**Kick-off: axis motor for heavy robots**

A builder of heavy industrial robots wants a second source for its main-axis servo motor with holding brake, resolver and pinion. The call-off contract is for 3,000 a year. Works cost must stay under €950.

**Duty**
- 22 N m at 2,000 rpm (4.6 kW), 24 N m at standstill, 70 N m for one second, 4,000 rpm for short moves.
- Cogging below 1 N m, because the arm creeps along paths.
- With power off it holds 35 N m, new or worn.
- Bearings last 30,000 h at an equivalent 15 N m and 1,500 rpm.

**Supply**
- The drive gives 30 A, or 80 A for a second. On 400 V mains that are 10% low, it has 345 V between lines.
- The brake supply is 24 V, 10% either way.
- The controller reads a single-speed resolver and PTC thermistors. Insulation follows IEC 61800-5-1.

**Gearbox**
- Oil-filled, with a 130 mm H7 bore and four M10 threads on a 190 mm circle, screwed from the motor's side.
- Pinion: module 2, 16 straight teeth, 20 degrees, shift 0.25. The 19 mm of full teeth end 131 mm ahead of the mounting face.
- A fitter must be able to part a stuck motor from it and lift the motor away.

**Room and surroundings**
- 260 mm behind the mounting face. Measured square to the axis, 95 mm on three sides and 140 mm on the cable side. At most 30 kg.
- IP54, 5 to 45 °C, dusty air, and nobody to clean filters.
- The harness comes from the gearbox side: cables of 12, 8 and 8 mm with moulded plugs up to 18 mm square. It must be changeable without cutting a plug off.

We build motors: we wind, machine and assemble, and buy castings. Our winding machine takes wire up to 1.2 mm, and we can't grind gear teeth.

**Design reasoning**

**What the pinion does to the motor**

At 70 N m the 32 mm pitch circle carries 70 / 0.016 = 4,375 N, or 4,660 N along the line of action. It acts 121.5 mm ahead of the mounting face. This overhung force, more than the torque, sizes the shaft, the front bearing and the pinion's seat.

1. **Front bearing inside the flange.** Its middle lies 2 mm behind the mounting face, so the overhang is 123.5 mm on a span of 181 mm. At peak the front bearing carries 4.66 x 304.5 / 181 = 7.8 kN and the rear one 3.2 kN. A bearing behind the flange would lengthen the overhang. The shaft seal needs a 35 mm track and the bearing must pass over it, so the bore is 40 mm: a 6208. The flange fixes it both ways. Both rings are tight, hence C4 clearance. The rear 6206 slides under a 120 N wave washer and takes up thermal growth.

2. **Separate pinion, pressed on.** Teeth cut on the shaft would be 37 mm across, and the 35 mm seal couldn't pass them unharmed. A key would cut into a shank wall of only 4 mm. The seat is 32 mm with 0.08 mm of interference. The tooth force tries to lift one end of the seat with about 52 MPa (333 N m on 32 x 36 mm, plus the direct force). After tolerances the fit still presses with about 75 MPa. With 0.05 mm it could fall to about 40 MPa, and the pinion could creep. A set screw locks it. The screw's slot vents the bore and lets grease push the pinion off.

3. **Shaft of 42CrMo4.** Where the stub enters the pinion it bends with 4,660 x 91 / 3,240 = 131 MPa at peak. I estimate a fatigue safety of 1.7 with the induction-hardened skin.

4. **Teeth left as hardened.** We can't grind them, so the 16MnCr5 pinion is hobbed and case hardened, with 0.14 mm of backlash allowed. Only its bore is ground.

**Torque from a sealed body**

5. **Air gap of 93 mm by 90 mm.** Dust would clog a fan. Without one I allow 22 kPa of lasting shear: 22,000 x π x 0.093 x 0.09 x 0.0465 = 27 N m at standstill. Iron loss takes the rating to 22 N m at 2,000 rpm.

6. **Twelve slots, eight poles, a coil on each tooth.** A distributed winding has longer end turns, which cost length and copper. Twelve slots and eight poles cog every 15 degrees, so the two magnet rows are offset by half of that, 7.5 degrees. The sixteen magnets are crowned and held by a glass band.

7. **85 turns of 1.06 mm, four coils in parallel.** In series, the same winding needs wire of twice the diameter, 2.1 mm, which our winder can't take. In parallel each wire carries 6 A at stall, or 6.8 A/mm². I estimate 1.28 N m/A cold, so the back-EMF at 4,000 rpm is 1.28 x 419 / 1.732 = 310 V. With 22 N m on top, the lines need about 326 V. At 100 turns the back-EMF alone would be 364 V, above the 345 V of low mains.

8. **Core shrunk into aluminium.** The 0.2 mm fit carries heat and earths the core. At 180 °C the housing grows 0.57 mm, so the core drops in. If core and housing both reached 130 °C the grip would be gone, so a 5 mm dowel also clocks the core.

**A body that leaves the corners to the gearbox screws**

9. **Round barrel with four pads.** A full square would bury the M10 screws. The 83.5 mm barrel radius clears their 20 mm washers by 1.5 mm, and the pads hold the M8 housing screws. Two opposite M10 holes are tapped M12, for jacking screws and lifting eyes. The barrel is only 11.5 mm from the hole's middle, so an eye's collar may be at most 22 mm across. A jacking screw there faces the gearbox's M10 thread, so the fitter first puts a grub screw into that thread for it to push on. Eyes in the flange sit 75 mm ahead of the centre of gravity, and a level motor would tip on them. So each pad has two M8 threads for standard eyebolts, 94 mm behind the mounting face, where I estimate that centre. In a pad's middle the wall is only 7 mm thick; 36 mm to either side it takes an eyebolt's 13 mm shank. Each eyebolt carries 140 kg, and the motor weighs 26. They stand 121 mm from the axis, so they go in for the lift only. The threads run through to the core, and set screws plug them. An upright motor, shaft down, would turn over on the flange's two eyes, as its centre of gravity then lies above them.

10. **Extruded middle, cast ends.** The €950 aim decides this. A cast stator housing would need a long core: 1 degree of draft over 132 mm puts 4.6 mm on the bore's diameter, all to be turned off. A sawn 6063 extrusion needs one cheap die and comes with a straight bore. Flange and rear housing are gravity die cast in A356.

**Holding the arm, and letting go**

11. **Spring brake behind the stator.** Nine springs of 133 N press a lined disc at 55 mm mean radius: 2 x 0.3 x 1,197 x 0.055 = 40 N m. At the worn gap of 0.5 mm the springs still give 128 N each, or 38 N m. The body is steel, as it carries the flux, and its bore also seats the rear bearing.

12. **No gap adjustment.** Three graded spacers set 0.2 mm. At 0.5 mm the disc is changed. Hot and at 21.6 V the coil has about 650 ampere-turns, which pull roughly 1.3 kN across 0.5 mm against 1.15 kN of springs.

**Getting a plugged harness in**

13. **Cable box that opens toward the gearbox.** Outside connectors at the back would add length and be exposed to knocks. The plugs pass a 20 x 52 mm window on their way to three keyed sockets under the rear cover. A split rubber seal closes round the cables afterwards.

14. **Seals for IP54.** A fluororubber lip seal and a 4 mm O-ring keep the oil in. O-rings close both housing registers, and sponge gaskets close the two covers.

**Making**

- Castings: turned and milled at registers, seats and joints. The rear cover is pressure die cast and used as cast.
- Laminations: 0.5 mm M400-50A, stamped in progressive dies, 180 in each stack.
- Shaft, pinion, hub, collar and brake body: turned. The shaft's seats are ground.
- Retainer, armature, brake plate, disc blank and socket bracket: laser cut.
- Insulators and lead ducts: moulded in PPS.
- Bought: bearings, resolver, sockets, seals, magnets, wire and screws.

**Assembly and service**

1. Wind the stator and shrink it into its housing.
2. Press the front bearing into the flange and fit its retainer.
3. Press core and balance rings on the shaft. Fit magnets, band, brake hub and rear bearing.
4. Press on the flange by the bearing's inner ring, then collar, seal and pinion. No press force passes through the balls.
5. Guide the rotor into the stator and screw up the flange.
6. Build the brake into the rear housing. Feed the stator's leads through two ducts, open the brake with 24 V and turn the pinion while the housing goes on.
7. Fit and trim the resolver, then sockets, earth screw, cable seal and covers.

The rear cover alone gives access to plugs and resolver. A new brake disc needs the rear housing off.

**Check against the brief**

| Target | Verdict |
|---|---|
| 22 N m at 2,000 rpm, 24 at standstill | 22 and 27 by the shear estimate; heating at 45 °C to be tested |
| 70 N m for 1 s | About 70 A hot, of 80 A; to be tested |
| 4,000 rpm at 345 V | About 326 V at 22 N m; to be tested |
| 30 A lasting | About 24 A at stall; to be tested |
| Cogging below 1 N m | To be tested |
| Hold 35 N m | 40 new, 38 worn, at a friction of 0.3; friction to be tested |
| Open at 24 V less 10% | Thin margin at the worn gap; to be tested |
| Bearings 30,000 h | Met for fatigue: 1.7 kN on a 30 kN bearing gives about 60,000 h; grease life to be tested |
| Gearbox fit, jacking, lifting | Fit and jacking met: 130 h7, 190 mm circle, teeth end at 131 mm, two M12 that push on grub screws. Lifting a level motor is met wherever a hoist can reach it from above: two standard M8 eyebolts in the upper pad hold it abreast of its centre of gravity. Lifting an upright one is missed: the 30 mm collar of standard M12 eyebolts fouls the barrel, and on smaller eyes the motor would still turn over. The rear housing must get lifting threads behind the centre of gravity before release |
| Room | Met: 231 mm behind the face, 85 and 124 mm from the axis |
| 30 kg | Estimated at 26 kg; to be weighed |
| IP54, IEC 61800-5-1 | To be tested |
| Harness changeable with its plugs | Passing the plugs is met: 20 x 52 mm window, split seal. Plugging them in is missed: plug and cable bend share 48 mm between socket and box wall, and even bent to an inside radius of three diameters the 12 mm cable takes 36 + 12 = 48 mm, which leaves a straight plug no room. Before release the sockets must be turned to face the window; the depth has to be worked out, and may cost some of the 29 mm still free behind the cover |
| Resolver and PTC inputs | Met: single-speed resolver, three thermistors in series |
| €950 | Not costed; extruded housing, as-cast cover and unground teeth serve it |

Two of these changes aren't in the model yet: its sockets don't yet face the window, and its rear housing has no lifting threads.

Trade-offs I accept: the shaft's fatigue safety is only about 1.2 without credit for hardening, unground teeth will be noisier, and sponge gaskets won't stretch to a higher IP class.

design.py (build123d, millimetres) builds the pieces and their assembly, and ends with product, the parts list, where each made piece names the folder of its shop programs. Its other words: bodies: what moves as one, the first standing still; joins: how the copies of a body hold; joints: a tree, each at 0 in the pose drawn; after: joints that move first; stops: copies that meet at the end of a range; springs: their two ends; cables: drawn only; order: each copy with the way it comes from, and how far; show: about six seconds of the product at work; part_of: the larger machine; in_place: wound, tied or threaded where it sits; yearly: how many are made in a year; spec: the ratings, loads, sizes and flows of such a product; drives: what moves each axis; tolerances: datums, sizes and fits that matter, by piece. Part 1 of 3:

FILE: design.py
"""Main-axis servo motor of a heavy industrial robot: 12 slots, 8 poles, holding brake, resolver and pinion.

Pieces are built with z along the shaft toward the pinion, x toward the cable box and y toward the label.
Names that end in _Z are stations along the shaft, counted from the mounting face.
"""

import functools
import math

from build123d import *


# ---------------------------------------------------------------- body: a barrel with four flat pads
HALF = 85  # from the axis to a pad
BARREL_R = 83.5
PAD_SCREW_SIDE, PAD_PLAIN_SIDE = 53, 48  # each pad is wider toward its housing screw
EDGE_R = 4
DRAFT = 1  # outside of the castings
CORE_DRAFT, CAST_R = 2, 1.5  # inside
FLANGE_Z, HOUSING_Z, RIM_Z, BACK_Z = -19, -151, -199.5, -231  # rear faces of flange, stator housing, rear housing and cover
SIDES = (0, 90, 180, 270)
SCREW_AT = (75.5, -46)  # M8 housing screw of the first pad
SCREW_THREAD, SCREW_DRILLED = 24, 28
LIFT, LIFT_X, LIFT_Z, LIFT_DEPTH = 8, 36, -94, 20  # two M8 eyebolts to a pad, abreast of the centre of gravity; the threads run through to the core
CHAMFER = 0.5  # also on the cut edges of flange and housings
TAP_DRILL = {4: 3.3, 5: 4.2, 6: 5, 8: 6.8, 12: 10.4}  # an M10 passes the core of the M12
PITCH = {4: 0.7, 5: 0.8, 6: 1, 8: 1.25, 12: 1.75}
CLEAR = {4: 4.5, 5: 5.5, 6: 6.6, 8: 9, 10: 11}  # ISO 273, medium
SINK_D = 11.2  # ISO 10642 M5

# ---------------------------------------------------------------- front flange
FLANGE_CORNER_R = 26
MOUNT_PCD = 190  # four M10 into the gearbox, on ISO 7089 washers
JACK = 12  # two opposite mounting holes are tapped, for jacking screws and lifting eyes
NOTCH_W, NOTCH_Z = 15, -10.5
NOTCH_FLARE_X = HALF - 0.8  # from here a notch widens at 45 degrees, which breaks its upright edges
SPIGOT_D, SPIGOT_Z, SPIGOT_LEAD = 130, 18, (1.2, 3)  # h7 in the gearbox's bore
SPIGOT_CORD, SPIGOT_GROOVE_Z = 4, 9.5
GROOVE_EDGE = 0.2  # on the spigot's groove, ISO 3601-2
GROOVE = {4: (5.2, 3.2), 2: (2.7, 1.55)}  # width and depth for a cord, ISO 3601-2
BOSS_D, BOSS_Z = 78, 25
RECESS_D, RECESS_Z = 106, 12
SEAL_D, SEAL_W, SEAL_Z, SEAL_STOP_D = 62, 7, 17.5, 56  # DIN 3760 35 x 62 x 7
FRONT_BEARING, FRONT_BEARING_Z = (40, 80, 18), -11  # 6208
FRONT_ABUT_D, FRONT_ABUT_Z = 70, 11
FRONT_GRIP = 0.02  # N6: the outer ring is pressed into the flange
FRONT_HUB_Z = FRONT_BEARING_Z + 0.2  # the bearing stands proud, so that the retainer clamps it
FRONT_REGISTER_D, REGISTER_L, REGISTER_WALL, REGISTER_PLAY = 154, 11, 4, 0.01  # js6 in H6
REGISTER_CORD, REGISTER_LAND = 2, 6  # the O-ring lies beyond the land that centres
POCKET_R, POCKET_W, POCKET_Z, POCKET_ARC, POCKETS = 63, 12, -4, 28, 8  # between ribs
RETAINER_D, RETAINER_BORE, RETAINER_T, RETAINER_PCD = 114, 71, 5, 96
RETAINER_THREAD, RETAINER_DRILLED = 13, 16

# ---------------------------------------------------------------- stator
STATOR_D, STATOR_BORE, STACK_Z, SHEET, SHEETS = 156, 94, -34, 0.5, 180
STACK = SHEET * SHEETS
STATOR_SHRINK = 0.2  # the housing goes on at 180 C; metal to metal, it earths and cools the core, and grips it up to 130 C
DOWEL, DOWEL_R, DOWEL_Z, DOWEL_GRIP, DOWEL_PLAY = (5, 8), 76, -120, 0.02, 0.1  # ISO 2338, under the label: it clocks the core by a keyway
SLOTS, TOOTH_W, SLOT_FLOOR, SLOT_SHOULDER, SLOT_NECK, SLOT_MOUTH, SLOT_R = 12, 13, 70, 50.5, 48.5, 3, 1
LINER_T, LINER_OVER, LINER_LIP = 0.3, 2, 2.5
COIL_FROM, COIL_TO, COIL_OVER, COIL_R = 51.5, 67.5, 4, 2
COIL_TURNS, COIL_WIRE = 85, 1.06  # IEC 60317
COIL_GAP = 1.45  # from a coil to the slot's middle: a lane of 2.8 for the winding needle of 2.2
SEPARATOR_T, SEPARATOR_OVER, SEPARATOR_PLAY, SEPARATOR_R = 2.6, 8, 0.1, 0.4  # it fills that lane, between two phases
WEDGE_W, WEDGE_X, WEDGE_RISE = 9.8, 51.3, 0.3  # its head, which shuts the slot
INSULATOR_RING, INSULATOR_PLAY, INSULATOR_WALL, FENCE_T, FENCE_H = (149, 143, 3), 0.2, 2.4, 2, 11
PTC_SIZE, PTC_PAD = (2.5, 8, 4), (16, 9, 0.5)
PTC_AT, PHASE_AT = (210, 240, 270), (60, 90, 120)  # the teeth that carry thermistors, and where U, V and W begin
LINK_D, LINK_R, STAR_R = 2.8, (65, 61, 57.5), 54  # sleeved rings on the rear end turns: U, V, W and the star point

# ---------------------------------------------------------------- rotor
POLES, SKEW = 8, 7.5
CORE_FLAT, CORE_BORE, CORE_HOLE_D, CORE_HOLE_PCD, CORE_RIB = 40.5, 45, 6, 64, 1
CORE_KEY_W, CORE_KEY_R = 8, 19.5
MAGNET_W, MAGNET_T, MAGNET_CROWN_R, MAGNET_L = 28, 5.5, 27, 44.8
BAND_T = 0.3
BALANCE_D, BALANCE_T = 88, 6
PRESS, COLLAR_PRESS = 0.06, 0.05  # interference under core and balance rings, and under the bearing collar
PINION_PRESS = 0.08  # the seat carries the overhung tooth force as well as the torque, and must not creep under it
BEARING_FIT, SLIP = 0.01, 0.02  # k5 under a bearing; play under the brake hub and the resolver

# ---------------------------------------------------------------- shaft
# The tooth force at 70 N m bends the stub with 130 MPa. With its hardened skin it endures 1.7 times that to DIN 743, and the step to the seal's track 2.1 times.
TRACK_D, TRACK_Z = 35, 26.5  # the seal runs here
STUB_D, STUB_Z, STUB_LEAD = 32, 70, (1, 2)  # the pinion's seat
STUB_CONE, STUB_R = 20, 3  # from the track down to the stub; the seal's lip slides up it
ROOT_R = 0.8  # in the corners that carry the pinion's load
FRONT_SEAT_Z, COLLAR_D, STEP_D = 15.5, 50, 43
BEARING_COLLAR = (48, 7.5)  # pressed on ahead of the front bearing, where a groove would notch the shaft
HUB_SEAT_D, HUB_Z, HUB_L = 38, -161, 26
REAR_BEARING, REAR_BEARING_Z = (30, 62, 16), -191  # 6206
TAIL_D, TAIL_Z, RESOLVER_SEAT_D, RESOLVER_Z, END_Z = 24, -192, 14, -198, -213.5
RESOLVER_KEY_W, RESOLVER_KEY_R, RESOLVER_KEY_Z, RESOLVER_KEY_PLAY = 4, 5.5, -201.5, 0.1  # in line with the core's keyway
END_THREAD, END_DRILLED = 17, 21  # M6
KEY = (10, 8, 22)  # DIN 6885 A
KEY_DEPTH, HUB_KEY_DEPTH, KEY_GRIP = 5, 3.3, 0.02  # P9 in the shaft
CLIP = (1.75, 36, 1.85, 5.8, 4.2, 5.4)  # DIN 471 38: thickness, groove, its width, lug, back, gap
# The set screw's slot vents the pinion's bore. Grease pumped in at the screw's thread pushes the pinion off
SET_SLOT_R, SET_SLOT_W, SET_SCREW_L = 11.5, 8.5, 8
SHAFT_ANGLE = 25

# ---------------------------------------------------------------- pinion
SHANK_D, SHANK_FROM, SHANK_TO, TIP_Z = 40, 31, 75, 131
PINION_MODULE, PINION_TEETH, PINION_SHIFT, TOOTH_L = 2, 16, 0.25, 19
PINION_D = PINION_MODULE * (PINION_TEETH + 2 + 2 * PINION_SHIFT)
PRESSURE_ANGLE, HOB_R = 20, 28
BACKLASH = 0.14
TIP_CHAMFER = 1.2
SET_SCREW_Z = 61.5
PINION_RECESS_D, PINION_BORE_Z = 25, STUB_Z + 2  # beyond the shoulder that stops it on the shaft's end

# ---------------------------------------------------------------- rear housing and cable box
BOX_X, BOX_ROOT, BOX_END, BOX_Z, BOX_WALL = 124, 53, 41.5, -161, 5
CHANNEL_W, CHANNEL_Z = 18, -167
BOX_EDGE_STOP = 1.5  # the chamfer of the box's face ends so far from the body
CAVITY_D, WALL_Z, REAR_HUB_D = 146, -195, 80
BRAKE_SEAT_D, BRAKE_SEAT_Z, BRAKE_SEAT_DEPTH = 143, -190, 1.5
ROOM_R, ROOM_W, WELL_X = 73, 64, 80  # under the cover
WINDOW_R, WINDOW, WINDOW_AT = 66.8, (18, 10), (105, 255)  # for the ducts of the phase leads and of the thermistors' leads
DUCT_Z, DUCT_WALL, DUCT_PLAY, DUCT_DRAFT, DUCT_LIP, DUCT_LIP_R = -141.5, 1, 0.1, 0.5, 1.5, 70.5
LEAD_D, SIGNAL_D, PAIR_D = 3.6, 1.8, 2  # phases and earth are 4 mm2 in FEP
ENTRY_X, ENTRY, ENTRY_R = 103, (20, 52), 6  # the plugs of the robot's harness pass here
BOX_FLOOR, STUFFING_DEPTH, STUFFING_LEDGE = 8, 6, 2  # the stuffing box round that window
STUFFING_GRIP, STUFFING_SQUEEZE, STUFFING_LEAD = 0.3, 0.8, 1  # the cable seal's oversize on each side and in height
HARNESS, HARNESS_GRIP = ((0, 12), (17, 8), (-17, 8)), 0.9  # y and diameter of the power, resolver and brake cables; each is squeezed to that share
GLAND_SCREW_Y, GLAND_THREAD, GLAND_DRILLED = 37, 13, 16
GLAND_T, MEMBRANE_T = 4, 1
GASKET_T, GASKET_SET, STOP_D = 1.5, 1, 10  # free and squeezed, and the stops round the screws that set it
COVER_SCREW_AT, COVER_THREAD, COVER_DRILLED = (75, 41.5), 14, 17
BOSS_R = 7.5  # round a tapped hole
EARTH_AT, EARTH_WAY, BRAKE_LEAD_AT, LEAD_HOLE_D = (25, 54), -80, (28, -42), 6
SPOT_D, SPOT_DEPTH = 12, 1

# ---------------------------------------------------------------- cover and label
COVER_Z = RIM_Z - GASKET_SET
COVER_WALL, COVER_DRAFT, COVER_R = 4, 3, 17
COVER_SEAT_Z, COVER_NOTCH_W = -213, 12
PRY_Y, PRY_W, PRY_H, PRY_DEPTH = -28, 8, 2.5, 1.5
LABEL, LABEL_Z, LABEL_T = (38, 56), -101, 0.2

# ---------------------------------------------------------------- brake
BRAKE_D, BRAKE_L, BRAKE_PCD, AIR_GAP = 142, 30, 129, 0.2
BRAKE_BORE = REAR_BEARING[1]  # the rear bearing slides in this steel, not in aluminium
BRAKE_PILOT_D, BRAKE_PILOT_L = 70, 4.5  # js6 in the rear housing's H6
BRAKE_COIL = (86, 116, 23)  # its groove: inside, outside, depth
SPACER_AT = (60, 180, 300)
SPRING_AT = tuple(a for a in range(0, 360, 30) if a not in SPACER_AT)
BRAKE_SCREW_AT = (45, 135, 225, 315)
BRAKE_THREAD, BRAKE_DRILLED = 14, 17.5
SPRING_D, SPRING_WIRE, SPRING_L, SPRING_FREE, SPRING_COILS, SPRING_POCKET_D = 9.5, 1.6, 19, 25.9, 7, 10  # 133 N each
ARMATURE_T, ARMATURE_BORE, PLATE_T, PLATE_BORE, DISC_T, LINING_T = 7.7, 71, 4.7, 76, 2, 1.5
DISC_D, LINING_BORE = 119, 101  # the spacers centre the disc within 0.5 until the hub is in
SPACER_D, SPACER_BORE, SPACER_PLAY, SPACER_SEAT = 9, 5.3, 0.4, (9.1, 3)
SPACER_L = SPACER_SEAT[1] + AIR_GAP + ARMATURE_T + DISC_T + 2 * LINING_T  # graded in steps of 0.05 to suit the lined disc
DUCT_ROOM = 0.6  # round the lead ducts, in body, armature and plate
SPLINE_MODULE, SPLINE_TEETH, SPLINE_BACKLASH, HUB_BOSS_D = 1.5, 45, 0.1, 54
SPLINE_FROM, SPLINE_TO, SPLINE_LEAD = 6, 16, 4  # along the hub; the lead-in runs from under the roots to the tips
POLE_Z = BRAKE_SEAT_Z + BRAKE_L
ARMATURE_Z = POLE_Z + AIR_GAP
LINING_Z = ARMATURE_Z + ARMATURE_T
PLATE_Z = POLE_Z - SPACER_SEAT[1] + SPACER_L
WAVE = (61.6, 52.3, 0.7, 2.8)  # outside, inside, sheet, working height; it stands 4.6 high when free
SHIM = (61.8, 50, 1)
SHIM_Z = REAR_BEARING_Z - WAVE[3] - SHIM[2]

# ---------------------------------------------------------------- resolver and sockets
RESOLVER_D, RESOLVER_L, RESOLVER_PILOT, RESOLVER_EAR_T, RESOLVER_SCREW_R = 52, 16.5, 3, 2.5, 42
RESOLVER_ROTOR_D, RESOLVER_ROTOR_L, RESOLVER_GAP = 30, 16, 0.5
RESOLVER_WASHER, EARTH_WASHER = (17, 6.4, 3), (10, 5.3, 0.6)  # DIN 6340 M6, DIN 6798 M5
TERMINAL_D, TERMINAL_T, TERMINAL_L, CRIMP_BORE, CRIMP_L = 10, 1, 15, 3.6, 6  # DIN 46234 5-6
CRIMP_R = CRIMP_BORE / 2 + TERMINAL_T
BRACKET_T, BRACKET_X, BRACKET_W, BRACKET_H, BRACKET_FOOT, BRACKET_R = 2, 64, 62, 30, 16, 2
BRACKET_SCREW_AT, BRACKET_THREAD, BRACKET_DRILLED = (75, 20), 10, 13
SOCKET_Z, SOCKET_BACK, SOCKET_FRONT, SOCKET_PLAY = -212.5, 14, 4, 0.3
SOCKETS = {"power": (19, 18, 18, 2, 8), "resolver": (-1, 15, 12, 3, 4.2), "brake": (-20, 12, 12, 2, 4.8)}  # y, width, height, columns, pitch
SOCKET_PIN_D = {"power": 3.6, "resolver": 1.4, "brake": 1.6}

UP = (Align.CENTER, Align.CENTER, Align.MIN)
DOWN = (Align.CENTER, Align.CENTER, Align.MAX)


# ================================================================ sketches and tools that several pieces share
def tan(angle):
    return math.tan(math.radians(angle))


def turn(point, angle):
    c, s = math.cos(math.radians(angle)), math.sin(math.radians(angle))
    return point[0] * c - point[1] * s, point[0] * s + point[1] * c


def polar(radius, angles):
    return [turn((radius, 0), a) for a in angles]


def pinwheel(point):
    return [turn(point, a) for a in SIDES]


def level(z, down=False):
    """The plane across the shaft at z. One that looks down is seen from the rear: its y runs the other way."""
    return Plane((0, 0, z), x_dir=(1, 0, 0), z_dir=(0, 0, -1 if down else 1))


def half_section(points):
    """A closed outline of (diameter, z), to revolve about z."""
    return Face(Wire.make_polygon([(d / 2, 0, z) for d, z in points]))


def ring_section(outside, inside, length, edge=0.0):
    if not edge:
        return half_section([(inside, 0), (outside, 0), (outside, length), (inside, length)])
    e = 2 * edge
    return half_section([(inside + e, 0), (outside - e, 0), (outside, edge), (outside, length - edge), (outside - e, length), (inside + e, length), (inside, length - edge), (inside, edge)])


def circle_of(builder, d, z):
    """The round edge of that diameter at z."""
    return min(builder.edges().filter_by(GeomType.CIRCLE), key=lambda e: abs(2 * e.radius - d) + abs(e.arc_center.Z - z))


def face_at(part, z):
    """The largest flat face across the shaft at z."""
    return part.faces().filter_by(Plane.XY).filter_by_position(Axis.Z, z - 0.01, z + 0.01).sort_by(SortBy.AREA)[-1]


def grown(outline, by):
    with BuildSketch() as sketch:
        add(outline)
        offset(amount=by)
    return sketch.face()


def edge_waste(outline, z, way, spare=None):
    """What a chamfer takes off round the outline of a face at z. The metal lies toward way; what is inside spare stays."""
    with BuildPart() as waste:
        extrude(Pos(0, 0, z) * grown(outline, 2 * CHAMFER), amount=2 * CHAMFER, dir=(0, 0, way))
        extrude(Pos(0, 0, z) * grown(outline, -CHAMFER), amount=2 * CHAMFER, dir=(0, 0, way), taper=-45, mode=Mode.SUBTRACT)
        if spare:
            extrude(Pos(0, 0, z) * spare, amount=2 * CHAMFER, dir=(0, 0, way), mode=Mode.SUBTRACT)
    return waste.part


def groove_section(d, z, cord):
    width, depth = GROOVE[cord]
    return Pos(0, 0, z - width / 2) * ring_section(d + 2, d - 2 * depth, width)


@functools.cache
def tapped(size, thread, drilled):
    """A blind tapped hole along -z, with its drill's point."""
    core = TAP_DRILL[size]
    with BuildPart() as hole:
        revolve(half_section([(0, 0), (size, 0), (size, -thread), (core, -thread), (core, -drilled), (0, -drilled - core / 2 / tan(70))]), Axis.Z)
    return hole.part


def at(spots, z, down=False):
    """Places on the face at z, looking out of it."""
    return [Location((x, y, z), (180 if down else 0, 0, 0)) for x, y in spots]


def cored(outline, z, to, taper, radius=CAST_R):
    """What a die cores out: the outline at z, drawn to the station to. Its narrow end is the floor, and is rounded."""
    with BuildPart() as core:
        extrude(Pos(0, 0, z) * outline, amount=abs(to - z), dir=(0, 0, math.copysign(1, to - z)), taper=taper)
        floor = to if taper > 0 else z
        fillet(core.edges().filter_by_position(Axis.Z, floor - 0.01, floor + 0.01), radius)
    return core.part


def arc_slot(radius, middle, arc, width):
    with BuildSketch() as slot:
        SlotArc(CenterArc((0, 0), radius, middle - arc / 2, arc, mode=Mode.PRIVATE), width)
    return slot.face()


def box_corners(inset=0.0, side=0.0):
    slope = (BOX_ROOT - BOX_END) / (BOX_X - HALF)
    half = [(HALF, BOX_ROOT - side), (BOX_X - inset, BOX_END + slope * inset - side)]
    return [(x, -y) for x, y in half] + half[::-1]


@functools.cache
def body_outline(inset=0.0, side=0.0, box=False):
    """Barrel and pads, with or without the cable box. The pads' faces lie inset further in, their flanks side, the barrel between."""
    radius = BARREL_R - (inset + side) / 2

    def blend(y):  # where the fillet between a flank at y and the barrel ends, on the one and on the other
        across = y + math.copysign(EDGE_R, y)
        x = math.sqrt((radius + EDGE_R) ** 2 - across**2)
        return (x, y), (x * radius / (radius + EDGE_R), across * radius / (radius + EDGE_R))

    pad = [(HALF - inset, side - PAD_SCREW_SIDE), (HALF - inset, PAD_PLAIN_SIDE - side)]
    lobes = [box_corners(inset, side) if box and not a else pad for a in SIDES]
    runs = [[turn(p, a) for p in (*blend(lobe[0][1])[::-1], *lobe, *blend(lobe[-1][1]))] for a, lobe in zip(SIDES, lobes)]
    with BuildSketch() as outline:
        with BuildLine():
            for run, following in zip(runs, runs[1:] + runs):
                RadiusArc(run[0], run[1], EDGE_R)
                FilletPolyline(*run[1:-1], radius=EDGE_R)
                RadiusArc(run[-2], run[-1], EDGE_R)
                RadiusArc(run[-1], following[0], -radius)
        make_face()
    return outline.face()


def slot_outline(spot, width, way, reach=40):
    """A slot with a round end at spot, open toward the angle way."""
    with BuildSketch() as slot:
        with Locations(Location(spot, way)):
            SlotCenterPoint((reach / 2, 0), (0, 0), width)
    return slot.face()


def corner_outline(spot, width, way, reach=40):
    """A corner cut away round spot, open toward the angle way and a quarter turn on."""
    with BuildSketch() as corner:
        with Locations(Location(spot, way) * Pos((reach - width) / 2, (reach - width) / 2)):
            RectangleRounded(reach, reach, width / 2)
    return corner.face()


def channel_outlines(grow=0.0):
    """Room for the rear housing's screws and their key. The one beside the cable box opens to one side only."""
    width = CHANNEL_W + 2 * grow
    return [slot_outline(SCREW_AT, width, -90)] + [corner_outline(turn(SCREW_AT, a), width, a - 90) for a in SIDES[1:]]


def notch_outlines(grow=0.0):
    """Room for the heads of the cover's screws."""
    width = COVER_NOTCH_W + 2 * grow
    return [slot_outline(COVER_SCREW_AT, width, 90)] + [corner_outline(turn(COVER_SCREW_AT, a), width, a) for a in SIDES[1:]]


def window_outline(angle=0, grow=0.0):
    """The rear housing's window for a lead duct."""
    with BuildSketch() as window:
        with PolarLocations(WINDOW_R, 1, angle):
            SlotOverall(WINDOW[0] + 2 * grow, WINDOW[1] + 2 * grow, rotation=90)
    return window.face()


def duct_notch(angle=0, reach=20):
    """Room for a lead duct in the brake's rim."""
    with BuildSketch() as notch:
        with PolarLocations(WINDOW_R - WINDOW[1] / 2 - DUCT_ROOM + reach / 2, 1, angle):
            RectangleRounded(reach, WINDOW[0] + 2 * DUCT_ROOM, WINDOW[1] / 2 + DUCT_ROOM)
    return notch.face()


def entry_outline(grow=0.0):
    """The harness's window, centred on the origin."""
    with BuildSketch() as entry:
        RectangleRounded(ENTRY[0] + 2 * grow, ENTRY[1] + 2 * grow, ENTRY_R + grow)
    return entry.face()


def flank(module, teeth, shift, backlash, top, steps=5):
    """Points up one side of the tooth gap that lies on +x: an involute from the base or root circle to the radius top."""
    pitch_r = module * teeth / 2
    base_r, root_r = pitch_r * math.cos(math.radians(PRESSURE_ANGLE)), pitch_r - module * (1.25 - shift)
    involute = lambda r: math.tan(a := math.acos(base_r / r)) - a
    half_tooth = (module * (math.pi / 2 + 2 * shift * tan(PRESSURE_ANGLE)) - backlash) / (2 * pitch_r) + involute(pitch_r)
    low = max(base_r, root_r + 0.3 * module)
    radii = [low + (top - low) * k / steps for k in range(steps + 1)]
    return [turn((r, 0), math.degrees(math.pi / teeth - half_tooth + involute(r))) for r in radii], root_r


def gap_outline(module, teeth, shift, backlash):
    """One tooth gap, on +x, with a round root."""
    upper, root_r = flank(module, teeth, shift, backlash, module * (teeth / 2 + 1.2 + shift))
    lower = [(x, -y) for x, y in upper]
    with BuildSketch() as gap:
        with BuildLine():
            Spline(*upper)
            Line(upper[-1], lower[-1])
            Spline(*lower)
            ThreePointArc(upper[0], (root_r, 0), lower[0])
        make_face()
    return gap.face()


# ================================================================ housings
FRONT_PILOT_D = FRONT_REGISTER_D - REGISTER_PLAY
REAR_PILOT_D = STATOR_D - REGISTER_PLAY
FRONT_GROOVE_Z = FLANGE_Z - REGISTER_LAND - GROOVE[REGISTER_CORD][0] / 2
REAR_GROOVE_Z = HOUSING_Z + REGISTER_LAND + GROOVE[REGISTER_CORD][0] / 2
FRONT_SEAT_D = FRONT_BEARING[1] - FRONT_GRIP
REGISTER_LEAD = (0.6, 1.2)
MOUNT_AT = polar(MOUNT_PCD / 2, range(45, 360, 90))
RETAINER_AT = polar(RETAINER_PCD / 2, range(45, 360, 90))
GLAND_AT = [(ENTRY_X, GLAND_SCREW_Y), (ENTRY_X, -GLAND_SCREW_Y)]
BRACKET_AT = [BRACKET_SCREW_AT, (BRACKET_SCREW_AT[0], -BRACKET_SCREW_AT[1])]
RESOLVER_AT = [(0, RESOLVER_SCREW_R), (0, -RESOLVER_SCREW_R)]
LIFT_AT = [Rot(0, 0, a) * Pos(x, HALF, LIFT_Z) * Rot(-90, 0, 0) for a in SIDES for x in (LIFT_X, -LIFT_X)]  # looking out of each pad


def flange_casting(stock=0.0):
    """The flange's cast shape, with stock on what is turned."""
    inside, register_z = FRONT_REGISTER_D - 2 * REGISTER_WALL, FLANGE_Z - REGISTER_L - stock
    with BuildPart() as casting:
        with BuildSketch(level(FLANGE_Z - stock)):
            RectangleRounded(2 * (HALF + stock * tan(DRAFT)), 2 * (HALF + stock * tan(DRAFT)), FLANGE_CORNER_R + stock * tan(DRAFT))
        extrude(amount=2 * stock - FLANGE_Z, taper=DRAFT)
        # spigot, recess and seal boss
        revolve(half_section([(0, 0), (SPIGOT_D + 3 * stock, 0), (SPIGOT_D + 2 * stock, SPIGOT_Z + stock), (RECESS_D + 2 * stock * tan(10), SPIGOT_Z + stock),
                              (RECESS_D - 2 * (SPIGOT_Z - RECESS_Z) * tan(10), RECESS_Z), (BOSS_D + 2 * (BOSS_Z - RECESS_Z) * tan(5), RECESS_Z),
                              (BOSS_D - 2 * stock * tan(5), BOSS_Z + stock), (0, BOSS_Z + stock)]), Axis.Z)
        fillet(casting.edges().filter_by(GeomType.CIRCLE).filter_by_position(Axis.Z, RECESS_Z - 0.1, RECESS_Z + 0.1), 2.5)
        # register for the stator housing, and the room inside it
        revolve(half_section([(0, FLANGE_Z), (FRONT_PILOT_D + 2.5 * stock, FLANGE_Z), (FRONT_PILOT_D + 2 * stock, register_z), (0, register_z)]), Axis.Z)
        revolve(half_section([(0, register_z), (inside - 2 * stock, register_z), (inside - 2.8 * stock, FRONT_HUB_Z - stock), (0, FRONT_HUB_Z - stock)]), Axis.Z, mode=Mode.SUBTRACT)
        with PolarLocations(0, POCKETS, 180 / POCKETS):
            add(cored(arc_slot(POCKET_R, 0, POCKET_ARC, POCKET_W), FRONT_HUB_Z - 2, POCKET_Z, 5), mode=Mode.SUBTRACT)
    return casting.part


def flange_notch(angle=0):
    """Room for the head of a housing screw, with a flared mouth."""
    half, y = NOTCH_W / 2, SCREW_AT[1]
    with BuildSketch() as notch:
        add(slot_outline(SCREW_AT, NOTCH_W, 0))
        Polygon((NOTCH_FLARE_X, y + half), (NOTCH_FLARE_X, y - half), (NOTCH_FLARE_X + half, y - NOTCH_W), (NOTCH_FLARE_X + half, y + NOTCH_W), align=None)
    return Rot(0, 0, angle) * notch.face()


def make_front_flange():
    bearing_d, shoulder_z, register_z = FRONT_SEAT_D, FRONT_BEARING_Z + FRONT_BEARING[2], FLANGE_Z - REGISTER_L
    with BuildPart() as flange:
        add(flange_casting())
        # bearing seat, room for the inner ring and seal seat
        revolve(half_section([(0, FRONT_HUB_Z), (bearing_d + 2 * CHAMFER, FRONT_HUB_Z), (bearing_d, FRONT_HUB_Z + CHAMFER), (bearing_d, shoulder_z), (FRONT_ABUT_D, shoulder_z),
                              (FRONT_ABUT_D, FRONT_ABUT_Z), (SEAL_STOP_D, FRONT_ABUT_Z), (SEAL_STOP_D, SEAL_Z), (SEAL_D, SEAL_Z), (SEAL_D, BOSS_Z - 1), (SEAL_D + 0.8, BOSS_Z), (0, BOSS_Z)]),
                Axis.Z, mode=Mode.SUBTRACT)
        # O-ring grooves and their lead-ins
        for d, z, cord, end, (narrow, long) in ((SPIGOT_D, SPIGOT_GROOVE_Z, SPIGOT_CORD, SPIGOT_Z, SPIGOT_LEAD), (FRONT_PILOT_D, FRONT_GROOVE_Z, REGISTER_CORD, register_z, REGISTER_LEAD)):
            revolve(groove_section(d, z, cord), Axis.Z, mode=Mode.SUBTRACT)
            revolve(half_section([(d - 2 * narrow, end), (d, end), (d, end - math.copysign(long, end))]), Axis.Z, mode=Mode.SUBTRACT)
        for a in SIDES:
            extrude(Pos(0, 0, NOTCH_Z) * flange_notch(a), amount=-NOTCH_Z, mode=Mode.SUBTRACT)
        with Locations(*MOUNT_AT[::2]):
            Hole(CLEAR[10] / 2)
        with Locations(*MOUNT_AT[1::2]):
            Hole(JACK / 2)
        with Locations(*pinwheel(SCREW_AT)):
            Hole(CLEAR[8] / 2)
        with Locations(*at(RETAINER_AT, FRONT_HUB_Z, down=True)):
            add(tapped(5, RETAINER_THREAD, RETAINER_DRILLED), mode=Mode.SUBTRACT)
        # broken edges: both faces with their mounting holes, the notches' floors, the boss, the recess and the spigot's groove
        for z in (0, FLANGE_Z):
            face = face_at(flange, z)
            chamfer(face.outer_wire().edges() + face.edges().filter_by(GeomType.CIRCLE).filter_by(lambda e: math.isclose(math.hypot(e.arc_center.X, e.arc_center.Y), MOUNT_PCD / 2)), CHAMFER)
        chamfer(flange.edges().filter_by_position(Axis.Z, NOTCH_Z - 0.01, NOTCH_Z + 0.01).filter_by(GeomType.LINE).filter_by(lambda e: e.length > NOTCH_W), CHAMFER)
        chamfer([circle_of(flange, BOSS_D, BOSS_Z), circle_of(flange, RECESS_D, SPIGOT_Z)], CHAMFER)
        chamfer([circle_of(flange, SPIGOT_D, SPIGOT_GROOVE_Z + side * GROOVE[SPIGOT_CORD][0] / 2) for side in (1, -1)], GROOVE_EDGE)
    return flange.part


HOUSING_BORE = [(STATOR_D + 1, HOUSING_Z), (STATOR_D, HOUSING_Z + 1.2), (STATOR_D, STACK_Z), (FRONT_REGISTER_D, STACK_Z), (FRONT_REGISTER_D, FLANGE_Z - 1.2), (FRONT_REGISTER_D + 1, FLANGE_Z)]


def make_stator_housing():
    with BuildPart() as housing:
        extrude(Pos(0, 0, HOUSING_Z) * body_outline(), amount=FLANGE_Z - HOUSING_Z)
        chamfer(face_at(housing, FLANGE_Z).edges() + face_at(housing, HOUSING_Z).edges(), CHAMFER)  # broken edges
        revolve(half_section([(0, HOUSING_Z), *HOUSING_BORE, (0, FLANGE_Z)]), Axis.Z, mode=Mode.SUBTRACT)
        with Locations(*at(pinwheel(SCREW_AT), FLANGE_Z), *at(pinwheel(SCREW_AT), HOUSING_Z, down=True)):
            add(tapped(8, SCREW_THREAD, SCREW_DRILLED), mode=Mode.SUBTRACT)
        with Locations(*LIFT_AT):
            Cylinder(LIFT / 2, LIFT_DEPTH, align=DOWN, mode=Mode.SUBTRACT)
        with BuildSketch(Plane.XZ):  # for the core's dowel
            with Locations((0, DOWEL_Z)):
                Circle((DOWEL[0] - DOWEL_GRIP) / 2)
        extrude(amount=-HALF, mode=Mode.SUBTRACT)
    return housing.part


@functools.cache
def room_outline():
    """The room under the cover, at the rear housing's rim."""
    with BuildSketch() as room:
        Circle(ROOM_R)
        Rectangle(BOX_X - BOX_WALL - 1, ROOM_W, align=(Align.MIN, Align.CENTER))
        fillet(room.vertices(), 6)
    return room.face()


def well_outline():
    """The cable box's well, between the gland cover's screws."""
    length = BOX_X - BOX_WALL - 1 - WELL_X
    with BuildSketch() as well:
        with Locations((WELL_X + length / 2, 0)):
            RectangleRounded(length, ROOM_W, 6)
    return well.face()


def rear_casting(stock=0.0):
    """The rear housing's cast shape, with stock on what is machined. The die parts at the cable box's face."""
    rim, front, face = RIM_Z - stock, HOUSING_Z + REGISTER_L + stock, BOX_Z + stock
    floor_z = BRAKE_SEAT_Z + BRAKE_SEAT_DEPTH
    with BuildPart() as casting:
        extrude(Pos(0, 0, BOX_Z) * body_outline(box=True), amount=BOX_Z - rim, dir=(0, 0, -1), taper=DRAFT)
        extrude(Pos(0, 0, BOX_Z) * body_outline(), amount=HOUSING_Z + stock - BOX_Z, taper=DRAFT)
        if stock:
            extrude(Pos(0, 0, BOX_Z) * body_outline(box=True), amount=stock, taper=DRAFT)
        for channel in channel_outlines():
            add(cored(channel, CHANNEL_Z, rim, -DRAFT), mode=Mode.SUBTRACT)
        # register and brake cavity
        revolve(half_section([(0, HOUSING_Z), (REAR_PILOT_D + 2.5 * stock, HOUSING_Z), (REAR_PILOT_D + 2 * stock, front), (0, front)]), Axis.Z)
        revolve(half_section([(0, front), (CAVITY_D + 2 * stock * tan(DRAFT), front), (CAVITY_D - 2 * (front - stock - floor_z) * tan(DRAFT), floor_z), (0, floor_z)]), Axis.Z, mode=Mode.SUBTRACT)
        fillet(circle_of(casting, CAVITY_D, floor_z), CAST_R)
        # connector room and well
        add(cored(room_outline(), WALL_Z, rim, -CORE_DRAFT), mode=Mode.SUBTRACT)
        add(cored(well_outline(), WALL_Z - CAST_R, BOX_Z - BOX_FLOOR, CORE_DRAFT), mode=Mode.SUBTRACT)
        # seats for the resolver and the earth screw
        with BuildSketch(level(WALL_Z)) as seats:
            Circle(REAR_HUB_D / 2)
            SlotCenterToCenter(2 * RESOLVER_SCREW_R, 2 * BOSS_R, rotation=90)
            fillet(seats.vertices().filter_by(lambda v: abs(math.hypot(v.X, v.Y) - REAR_HUB_D / 2) < 0.01 and abs(v.Y) > BOSS_R), 3)
            with Locations(EARTH_AT):
                Circle(BOSS_R - 1)
        extrude(amount=rim - WALL_Z, taper=5)
        fillet([e for w in casting.faces().filter_by(Plane.XY).filter_by_position(Axis.Z, WALL_Z - 0.01, WALL_Z + 0.01).sort_by(SortBy.AREA)[-1].inner_wires() for e in w.edges()], CAST_R)
    return casting.part


# the brake's seat, the recess for its pilot, and the resolver's pilot
REAR_BORE = [(BRAKE_SEAT_D, BRAKE_SEAT_Z + BRAKE_SEAT_DEPTH + CAST_R), (BRAKE_SEAT_D, BRAKE_SEAT_Z), (BRAKE_PILOT_D + 2 * CHAMFER, BRAKE_SEAT_Z), (BRAKE_PILOT_D, BRAKE_SEAT_Z - CHAMFER),
             (BRAKE_PILOT_D, SHIM_Z), (RESOLVER_D, SHIM_Z)]
RIM_INSET = (BOX_Z - RIM_Z) * tan(DRAFT)  # what the rear housing has lost to its draft at the rim


def make_rear_housing():
    front = HOUSING_Z + REGISTER_L
    with BuildPart() as housing:
        add(rear_casting())
        revolve(half_section([(0, REAR_BORE[0][1]), *REAR_BORE, (RESOLVER_D, RIM_Z + CHAMFER), (RESOLVER_D + 2 * CHAMFER, RIM_Z), (0, RIM_Z)]), Axis.Z, mode=Mode.SUBTRACT)
        revolve(groove_section(REAR_PILOT_D, REAR_GROOVE_Z, REGISTER_CORD), Axis.Z, mode=Mode.SUBTRACT)
        revolve(half_section([(REAR_PILOT_D - 2 * REGISTER_LEAD[0], front), (REAR_PILOT_D, front), (REAR_PILOT_D, front - REGISTER_LEAD[1])]), Axis.Z, mode=Mode.SUBTRACT)
        # ways for the leads and the harness
        for a in WINDOW_AT:
            extrude(Pos(0, 0, RIM_Z) * window_outline(a), amount=REAR_BORE[0][1] - RIM_Z, dir=(0, 0, 1), mode=Mode.SUBTRACT)
        for grow, depth in ((STUFFING_LEDGE, STUFFING_DEPTH), (0, BOX_FLOOR + 1)):
            extrude(Pos(ENTRY_X, 0, BOX_Z) * entry_outline(grow), amount=-depth, mode=Mode.SUBTRACT)
        for spots, d in ((pinwheel(SCREW_AT), CLEAR[8]), (polar(BRAKE_PCD / 2, BRAKE_SCREW_AT), CLEAR[6]), ([BRAKE_LEAD_AT], LEAD_HOLE_D), (RESOLVER_AT, 4), ([EARTH_AT], 5)):
            with Locations(*spots):
                Hole(d / 2)
        with Locations(*at(polar(BRAKE_PCD / 2, BRAKE_SCREW_AT), WALL_Z + SPOT_DEPTH)):
            Cylinder(SPOT_D / 2, 2 * SPOT_DEPTH, align=DOWN, mode=Mode.SUBTRACT)
        with Locations(*at(pinwheel(COVER_SCREW_AT), RIM_Z, down=True)):
            add(tapped(5, COVER_THREAD, COVER_DRILLED), mode=Mode.SUBTRACT)
        with Locations(*at(BRACKET_AT, WALL_Z, down=True)):
            add(tapped(4, BRACKET_THREAD, BRACKET_DRILLED), mode=Mode.SUBTRACT)
        with Locations(*at(GLAND_AT, BOX_Z)):
            add(tapped(5, GLAND_THREAD, GLAND_DRILLED), mode=Mode.SUBTRACT)
        # broken edges: the joint face, the cable box's face, and the rim with its channels
        chamfer(face_at(housing, HOUSING_Z).outer_wire().edges(), CHAMFER)
        add(edge_waste(body_outline(box=True), BOX_Z, -1, grown(body_outline(), BOX_EDGE_STOP)), mode=Mode.SUBTRACT)
        add(edge_waste(grown(body_outline(box=True), -RIM_INSET), RIM_Z, 1), mode=Mode.SUBTRACT)
        for channel in channel_outlines((CHANNEL_Z - RIM_Z) * tan(DRAFT) + CHAMFER):
            extrude(Pos(0, 0, RIM_Z) * channel, amount=2 * CHAMFER, dir=(0, 0, 1), taper=45, mode=Mode.SUBTRACT)
    return housing.part


def cover_body(wall=0.0, start=COVER_Z):
    """The cover's skin or, with a wall, the room in it: drafted sides that round off into the flat back."""
    radius, knee_z = COVER_R - wall, BACK_Z + COVER_R
    inset = lambda z: RIM_INSET + wall + (COVER_Z - z) * tan(COVER_DRAFT)
    flanks = lambda z: RIM_INSET + wall + (COVER_Z - z) * tan(DRAFT)
    bends = [(knee_z - radius * math.sin(a) / math.sin(1.3), radius * (1 - math.cos(a))) for a in (k * 1.3 / 4 for k in range(5))]
    with BuildPart() as skin:
        loft([Pos(0, 0, z) * body_outline(inset(z), flanks(z), True) for z in (start, knee_z)], ruled=True)
        loft([Pos(0, 0, z) * body_outline(inset(z) + more, flanks(z) + more / 2.5, True) for z, more in bends])
        widen = (CHANNEL_Z - COVER_Z) * tan(DRAFT) + wall
        for channel in channel_outlines(widen - 2 * tan(DRAFT)):
            extrude(Pos(0, 0, COVER_Z + 2) * channel, amount=COVER_Z - BACK_Z + 3, dir=(0, 0, -1), taper=-DRAFT, mode=Mode.SUBTRACT)
        seat_z = COVER_Z + 2 if wall else COVER_SEAT_Z
        for notch in notch_outlines(wall * 0.75):
            add(cored(notch, seat_z, BACK_Z - 1, -CORE_DRAFT, 0.8), mode=Mode.SUBTRACT)
    return skin.part


def make_rear_cover():
    stop = half_section([(0, COVER_Z), (STOP_D - 0.4, COVER_Z), (STOP_D - 0.6, RIM_Z), (0, RIM_Z)])
    hole = half_section([(0, COVER_SEAT_Z), (CLEAR[5], COVER_SEAT_Z), (CLEAR[5] + 2 * (RIM_Z - COVER_SEAT_Z) * tan(CORE_DRAFT), RIM_Z), (0, RIM_Z)])
    with BuildPart() as cover:
        add(cover_body())
        add(cover_body(COVER_WALL, COVER_Z + 1), mode=Mode.SUBTRACT)
        for x, y in pinwheel(COVER_SCREW_AT):  # stops that set the gasket's squeeze, and cored holes
            revolve(Pos(x, y) * stop, Axis((x, y, 0), (0, 0, 1)))
            revolve(Pos(x, y) * hole, Axis((x, y, 0), (0, 0, 1)), mode=Mode.SUBTRACT)
        for a in SIDES[1:]:  # notches for prying it off
            spot = turn((HALF - RIM_INSET - PRY_DEPTH + PRY_W / 2, PRY_Y), a)
            add(cored(slot_outline(spot, PRY_W, a, 5), COVER_Z, COVER_Z - PRY_H, 6, 0.5), mode=Mode.SUBTRACT)
    return cover.part


def make_cover_gasket():
    """It is bonded to the cover, and runs inside the screws, so that their holes lie outside the seal."""
    with BuildPart() as gasket:
        with BuildSketch():
            add(body_outline(RIM_INSET + 0.1, RIM_INSET + 0.1, True))
            add([room_outline(), *channel_outlines((CHANNEL_Z - RIM_Z) * tan(DRAFT) + 0.1), *notch_outlines((STOP_D - COVER_NOTCH_W) / 2)], mode=Mode.SUBTRACT)
        extrude(amount=GASKET_T)
    return gasket.part


def gland_outline(inset=0.0):
    with BuildSketch() as outline:
        Polygon(*[(max(x, HALF + 0.5 + inset), y) for x, y in box_corners(inset, inset)], align=None)
        fillet(outline.vertices(), 3)
    return outline.face()


def gland_plate(thickness, hole, inset=0.0, grow=0.0):
    with BuildPart() as plate:
        with BuildSketch():
            add(gland_outline(inset))
            with Locations((ENTRY_X, 0)):
                add(entry_outline(grow), mode=Mode.SUBTRACT)
            with Locations(*GLAND_AT):
                Circle(hole / 2, mode=Mode.SUBTRACT)
        extrude(amount=thickness)
    return plate.part


def make_gland_gasket():
    """It is bonded to the gland cover, and its holes grip the two washers that set its squeeze."""
    return gland_plate(GASKET_T, STOP_D - 0.3, 0.2, STUFFING_LEDGE + STUFFING_GRIP)


def make_gland_cover():
    with BuildPart() as cover:
        add(gland_plate(GLAND_T, CLEAR[5]))
        with Locations(*at(GLAND_AT, GLAND_T)):
            CounterSinkHole(CLEAR[5] / 2, SINK_D / 2, counter_sink_angle=90)
    return cover.part


def make_entry_membrane():
    """A transit seal: it shuts the cable seal's bores, and is peeled off when the robot's harness goes in."""
    with BuildPart() as membrane:
        with BuildSketch():
            add(gland_outline(0.2))
            with Locations(*GLAND_AT):
                Circle(SINK_D / 2 + 0.2, mode=Mode.SUBTRACT)
        extrude(amount=MEMBRANE_T)
    return membrane.part


STUFFING_H = STUFFING_DEPTH + GASKET_SET + STUFFING_SQUEEZE


def make_cable_seal():
    """One of two halves that are laid round the harness behind its plugs. The gland cover squeezes them in the stuffing box, where they seal and grip each cable."""
    with BuildPart() as seal:
        extrude(entry_outline(STUFFING_LEDGE + STUFFING_GRIP), amount=STUFFING_H)
        chamfer(seal.faces().sort_by(Axis.Z)[0].edges(), STUFFING_LEAD)
        # a pad in the cover's window keeps the cables off its edge
        extrude(Pos(0, 0, STUFFING_H) * entry_outline(-0.2), amount=GLAND_T - STUFFING_SQUEEZE / 2)
        for y, d in HARNESS:
            with Locations((0, y)):
                Hole(d * HARNESS_GRIP / 2)
        split(bisect_by=Plane.YZ)
    return seal.part


def make_lead_duct():
    """It leads wires, with their contacts crimped on, past the brake and through the wall. It stands on +x, and its collar lies on z = 0."""
    outside, bore = window_outline(grow=-DUCT_PLAY), window_outline(grow=-DUCT_PLAY - DUCT_WALL)
    with BuildPart() as duct:
        with BuildSketch():
            add(window_outline(grow=DUCT_LIP))
            Circle(DUCT_LIP_R, mode=Mode.INTERSECT)
            add(outside)
        extrude(amount=-DUCT_LIP)
        extrude(outside, amount=DUCT_Z - WALL_Z, taper=DUCT_DRAFT)
        extrude(Pos(0, 0, -DUCT_LIP) * bore, amount=DUCT_Z - WALL_Z + DUCT_LIP, taper=DUCT_DRAFT, mode=Mode.SUBTRACT)
    return duct.part


def make_label():
    with BuildPart() as label:
        with BuildSketch():
            RectangleRounded(*LABEL, 1.5)
        extrude(amount=LABEL_T)
    return label.part


def make_bearing_retainer():
    with BuildPart() as retainer:
        revolve(ring_section(RETAINER_D, RETAINER_BORE, RETAINER_T), Axis.Z)
        with Locations(*at(RETAINER_AT, RETAINER_T)):
            CounterSinkHole(CLEAR[5] / 2, SINK_D / 2, counter_sink_angle=90)
    return retainer.part


# ================================================================ stator
SLOT_HALF = 180 / SLOTS
TEETH_AT = list(range(0, 360, 360 // SLOTS))


def slot_corners():
    """One side of the slot on +x, from its mouth to its floor."""
    wall = lambda x: x * tan(SLOT_HALF) - TOOTH_W / 2 / math.cos(math.radians(SLOT_HALF))
    return [(SLOT_NECK, SLOT_MOUTH / 2), (SLOT_SHOULDER, wall(SLOT_SHOULDER)), (SLOT_FLOOR, wall(SLOT_FLOOR))]


def stator_slot():
    side = [(STATOR_BORE / 2 - 1, SLOT_MOUTH / 2), *slot_corners()]
    with BuildSketch() as slot:
        Polygon(*[(x, -y) for x, y in side], *side[::-1], align=None)
        fillet(slot.vertices().filter_by(lambda v: v.X > SLOT_NECK + 0.1), SLOT_R)
    return slot.face()


def make_stator_lamination():
    slot = stator_slot()
    with BuildPart() as lamination:
        with BuildSketch():
            Circle((STATOR_D + STATOR_SHRINK) / 2)
            Circle(STATOR_BORE / 2, mode=Mode.SUBTRACT)
            with PolarLocations(0, SLOTS, SLOT_HALF):
                add(slot, mode=Mode.SUBTRACT)
            with Locations((0, DOWEL_R - DOWEL_PLAY)):  # the keyway, which also lines the sheets up
                Rectangle(DOWEL[0] + DOWEL_PLAY, DOWEL[1], align=(Align.CENTER, Align.MIN), mode=Mode.SUBTRACT)
        extrude(amount=SHEET)
    return lamination.part


def liner_corners():
    """The liner's outer face: from one lip round the slot's floor to the other."""
    neck, shoulder, floor = slot_corners()
    share = (LINER_LIP - neck[1]) / (shoulder[1] - neck[1])
    side = [(neck[0] + share * (shoulder[0] - neck[0]), LINER_LIP), shoulder, floor]
    return [(x, -y) for x, y in side] + side[::-1]


def make_slot_liner():
    with BuildPart() as liner:
        with BuildSketch():
            with BuildLine():
                FilletPolyline(*liner_corners(), radius=SLOT_R)
                offset(amount=LINER_T, side=Side.LEFT)
            make_face()
        extrude(amount=STACK + 2 * LINER_OVER)
    return liner.part

def make_phase_separator():
    """It is slid into the slot on +x after winding. Its blade parts the two phases, and its head lies on the liner's lips as the slot's wedge."""
    shoulder, lip = liner_corners()[-2:]
    slope = (shoulder[0] - lip[0]) / (shoulder[1] - lip[1])
    foot = lip[0] + LINER_T + SEPARATOR_PLAY / 2
    side = [(foot, LINER_LIP), (foot + slope * (WEDGE_W / 2 - LINER_LIP), WEDGE_W / 2), (WEDGE_X, WEDGE_W / 2), (WEDGE_X + WEDGE_RISE, SEPARATOR_T / 2),
            (SLOT_FLOOR - LINER_T - SEPARATOR_PLAY, SEPARATOR_T / 2)]
    with BuildPart() as separator:
        with BuildSketch() as section:
            Polygon(*[(x, -y) for x, y in side], *side[::-1], align=None)
            fillet(section.vertices(), SEPARATOR_R)
        extrude(amount=STACK + 2 * SEPARATOR_OVER)
    return separator.part


def spoke_hollow():
    """What is cored out of the end insulator's spoke on +x."""
    with BuildSketch() as hollow:
        with Locations(((COIL_FROM + SLOT_FLOOR) / 2, 0)):
            RectangleRounded(SLOT_FLOOR - COIL_FROM - 2, TOOTH_W - 2 * INSULATOR_WALL, 2)
    return cored(hollow.face(), 0, COIL_OVER - INSULATOR_WALL, CORE_DRAFT, 1)


def make_end_insulator():
    """A ring with a spoke on each tooth's end. The coil is wound over the spoke, and a fence keeps it off the rotor."""
    width, fence_x = TOOTH_W - INSULATOR_PLAY, COIL_FROM - INSULATOR_PLAY - FENCE_T / 2
    with BuildPart() as spoke:
        with BuildSketch(Plane.YZ.offset(fence_x)) as section:
            Trapezoid(width - 0.6, COIL_OVER, 90 - DRAFT, align=(Align.CENTER, Align.MIN))
            fillet(section.vertices().group_by(Axis.Y)[-1], COIL_R - LINER_T)
        extrude(amount=INSULATOR_RING[1] / 2 + CHAMFER - fence_x)
        with BuildSketch():
            with Locations((fence_x, 0)):
                Rectangle(FENCE_T, width)
        extrude(amount=FENCE_H, taper=DRAFT)
        add(spoke_hollow(), mode=Mode.SUBTRACT)
    with BuildPart() as insulator:
        revolve(ring_section(*INSULATOR_RING), Axis.Z)
        with PolarLocations(0, SLOTS):
            add(spoke.part)
    return insulator.part


def make_stator_coil():
    """The coil of the tooth on +x, centred on the stack, laid by the needle in eight layers; copper fills 41% of a lined slot."""
    core_w, core_l = TOOTH_W + 2 * LINER_T, STACK + 2 * COIL_OVER
    with BuildPart() as coil:
        for x in (COIL_FROM, COIL_TO):
            build = x * tan(SLOT_HALF) - COIL_GAP - core_w / 2
            with BuildSketch(Plane.YZ.offset(x)):
                RectangleRounded(core_w + 2 * build, core_l + 2 * build, COIL_R + build)
        loft(ruled=True)
        with BuildSketch(Plane.YZ.offset(COIL_FROM)):
            RectangleRounded(core_w, core_l, COIL_R)
        extrude(amount=COIL_TO - COIL_FROM, mode=Mode.SUBTRACT)
    return coil.part


def make_thermistor():
    with BuildPart() as thermistor:
        with BuildSketch(Plane.YZ):
            SlotOverall(*PTC_SIZE[1:])
        extrude(amount=PTC_SIZE[0])
    return thermistor.part


def make_thermistor_pad():
    """It lies between coil and thermistor: with the thermistor's own sleeves, reinforced insulation to IEC 61800-5-1."""
    with BuildPart() as pad:
        with BuildSketch():
            RectangleRounded(*PTC_PAD[:2], 2)
        extrude(amount=PTC_PAD[2])
    return pad.part


# ================================================================ rotor
CORE_END_Z = STACK_Z - STACK
HUB_CLIP_Z = HUB_Z - CLIP[2]
COLLAR_Z = STACK_Z + BALANCE_T
KEY_Z = HUB_Z + HUB_L / 2
FRONT_JOURNAL_D, REAR_JOURNAL_D, PINION_SEAT_D = FRONT_BEARING[0] + BEARING_FIT, REAR_BEARING[0] + BEARING_FIT, STUB_D + PINION_PRESS
CONE_Z = TRACK_Z + (TRACK_D - PINION_SEAT_D) / 2 / tan(STUB_CONE)
# diameter, and the station at which it ends, from the collar toward each end
FRONT_STEPS = [(COLLAR_D, FRONT_BEARING_Z), (FRONT_JOURNAL_D, FRONT_SEAT_Z)]
REAR_STEPS = [(COLLAR_D, COLLAR_Z), (CORE_BORE + PRESS, CORE_END_Z - BALANCE_T - 1), (STEP_D, HUB_Z + HUB_L), (HUB_SEAT_D - SLIP, REAR_BEARING_Z + REAR_BEARING[2]),
              (REAR_JOURNAL_D, TAIL_Z), (TAIL_D, RESOLVER_Z), (RESOLVER_SEAT_D - SLIP, END_Z)]
STUB = [(TRACK_D, FRONT_SEAT_Z), (TRACK_D, TRACK_Z), (PINION_SEAT_D, CONE_Z), (PINION_SEAT_D, STUB_Z - STUB_LEAD[1]), (PINION_SEAT_D - 2 * STUB_LEAD[0], STUB_Z)]
CENTRE_D = 5  # centre hole for grinding


def shaft_contour(steps, way):
    """(diameter, z) from the collar toward way, with a lead-in on each step."""
    points = []
    for k, (d, z) in enumerate(steps):
        if k:
            points.append((d, steps[k - 1][1]))
        points += [(d, z - way * CHAMFER), (d - 2 * CHAMFER, z)]
    return points


def make_shaft():
    with BuildPart() as shaft:
        revolve(half_section([(0, END_Z), *shaft_contour(REAR_STEPS, -1)[::-1], *shaft_contour(FRONT_STEPS, 1), *STUB, (CENTRE_D, STUB_Z), (0, STUB_Z - CENTRE_D / 2 / tan(30))]), Axis.Z)
        fillet([circle_of(shaft, FRONT_JOURNAL_D, FRONT_BEARING_Z), circle_of(shaft, TRACK_D, FRONT_SEAT_Z)], ROOT_R)
        fillet(circle_of(shaft, PINION_SEAT_D, CONE_Z), STUB_R)
        revolve(Pos(0, 0, HUB_CLIP_Z) * ring_section(HUB_SEAT_D + 1, *CLIP[1:3]), Axis.Z, mode=Mode.SUBTRACT)
        with Locations(*at([(0, 0)], END_Z, down=True)):
            add(tapped(6, END_THREAD, END_DRILLED), mode=Mode.SUBTRACT)
        # keyways for the core's tongues and the brake hub
        with BuildSketch(Plane.YZ.offset(CORE_KEY_R)):
            SlotCenterPoint((0, (STACK_Z + HUB_Z + HUB_L) / 2), (0, STACK_Z), CORE_KEY_W)
        extrude(amount=COLLAR_D, mode=Mode.SUBTRACT)
        with BuildSketch(Plane.YZ.offset(HUB_SEAT_D / 2 - KEY_DEPTH)):
            with Locations((0, KEY_Z)):
                SlotOverall(KEY[2], KEY[0] - KEY_GRIP, rotation=90)
        extrude(amount=KEY[1], mode=Mode.SUBTRACT)
        # slots for the resolver's tongue and the set screw, open at the ends
        for floor, z, width, way in ((RESOLVER_KEY_R, RESOLVER_KEY_Z, RESOLVER_KEY_W, -90), (SET_SLOT_R, SET_SCREW_Z, SET_SLOT_W, 90)):
            with BuildSketch(Plane.YZ.offset(floor)):
                add(slot_outline((0, z), width, way))
            extrude(amount=STUB_D, mode=Mode.SUBTRACT)
    return shaft.part


def make_bearing_collar():
    return ring(BEARING_COLLAR[0], FRONT_JOURNAL_D - COLLAR_PRESS, BEARING_COLLAR[1], CHAMFER)


PINION_OUTSIDE = [(SHANK_D - 2 * CHAMFER, SHANK_FROM), (SHANK_D, SHANK_FROM + CHAMFER), (SHANK_D, SHANK_TO - 1), (PINION_D, SHANK_TO + 0.5), (PINION_D, TIP_Z - TIP_CHAMFER), (PINION_D - 2 * TIP_CHAMFER, TIP_Z)]
PINION_BORE = [(STUB_D + 2, SHANK_FROM), (STUB_D, SHANK_FROM + 1), (STUB_D, STUB_Z), (PINION_RECESS_D, STUB_Z), (PINION_RECESS_D, PINION_BORE_Z)]


def make_pinion():
    gap = Pos(0, 0, TIP_Z - TOOTH_L) * gap_outline(PINION_MODULE, PINION_TEETH, PINION_SHIFT, BACKLASH)
    hob_axis = Axis((PINION_D / 2 - 2.25 * PINION_MODULE + HOB_R, 0, TIP_Z - TOOTH_L), (0, -1, 0))
    with BuildPart() as cut:
        extrude(gap, amount=TOOTH_L + 1, dir=(0, 0, 1))
        revolve(gap, hob_axis, 40)  # the hob's run-out
    with BuildPart() as pinion:
        revolve(half_section([*PINION_OUTSIDE, (0, TIP_Z), (0, PINION_BORE_Z), *PINION_BORE[::-1]]), Axis.Z)
        fillet([circle_of(pinion, STUB_D, STUB_Z), circle_of(pinion, PINION_RECESS_D, PINION_BORE_Z)], ROOT_R)
        with PolarLocations(0, PINION_TEETH, 180 / PINION_TEETH):
            add(cut.part, mode=Mode.SUBTRACT)
        with BuildSketch(Plane.YZ):
            with Locations((0, SET_SCREW_Z)):
                Circle(8 / 2)
        extrude(amount=SHANK_D, mode=Mode.SUBTRACT)
    return pinion.part


def make_rotor_lamination():
    """Its tongue lies half the skew off a pole: the second row is stacked face down."""
    side = [(CORE_FLAT + CORE_RIB, -MAGNET_W / 2 - 0.2), (CORE_FLAT, -MAGNET_W / 2 - 0.2), (CORE_FLAT, MAGNET_W / 2 + 0.2), (CORE_FLAT + CORE_RIB, MAGNET_W / 2 + 0.2)]
    with BuildPart() as lamination:
        with BuildSketch():
            Polygon(*[turn(p, SKEW / 2 + k * 360 / POLES) for k in range(POLES) for p in side], align=None)
            Circle(CORE_BORE / 2, mode=Mode.SUBTRACT)
            with Locations((CORE_KEY_R + 0.3, 0)):
                Rectangle(CORE_KEY_W, CORE_KEY_W - 0.1, align=(Align.MIN, Align.CENTER))
            with PolarLocations(CORE_HOLE_PCD / 2, POLES, SKEW / 2):
                Circle(CORE_HOLE_D / 2, mode=Mode.SUBTRACT)
        extrude(amount=SHEET)
    return lamination.part


def make_magnet():
    """Crowned, with edges 0.3 as thick as the middle. Its back lies on x = 0."""
    with BuildPart() as magnet:
        with BuildSketch():
            with Locations((MAGNET_T - MAGNET_CROWN_R, 0)):
                Circle(MAGNET_CROWN_R)
            Rectangle(2 * MAGNET_T, MAGNET_W, align=(Align.MIN, Align.CENTER), mode=Mode.INTERSECT)
        extrude(amount=MAGNET_L)
    return magnet.part


def ring(outside, inside, length, edge=0.0):
    with BuildPart() as plain:
        revolve(ring_section(outside, inside, length, edge), Axis.Z)
    return plain.part


def make_magnet_band():  # the taut tape runs straight from crown to crown
    return ring(2 * (CORE_FLAT + MAGNET_T + BAND_T), 2 * (CORE_FLAT + MAGNET_T), STACK)


def make_balance_ring():
    return ring(BALANCE_D, CORE_BORE, BALANCE_T, CHAMFER)


# ================================================================ brake
BRAKE_SPIGOT_D = BRAKE_PILOT_D - REGISTER_PLAY
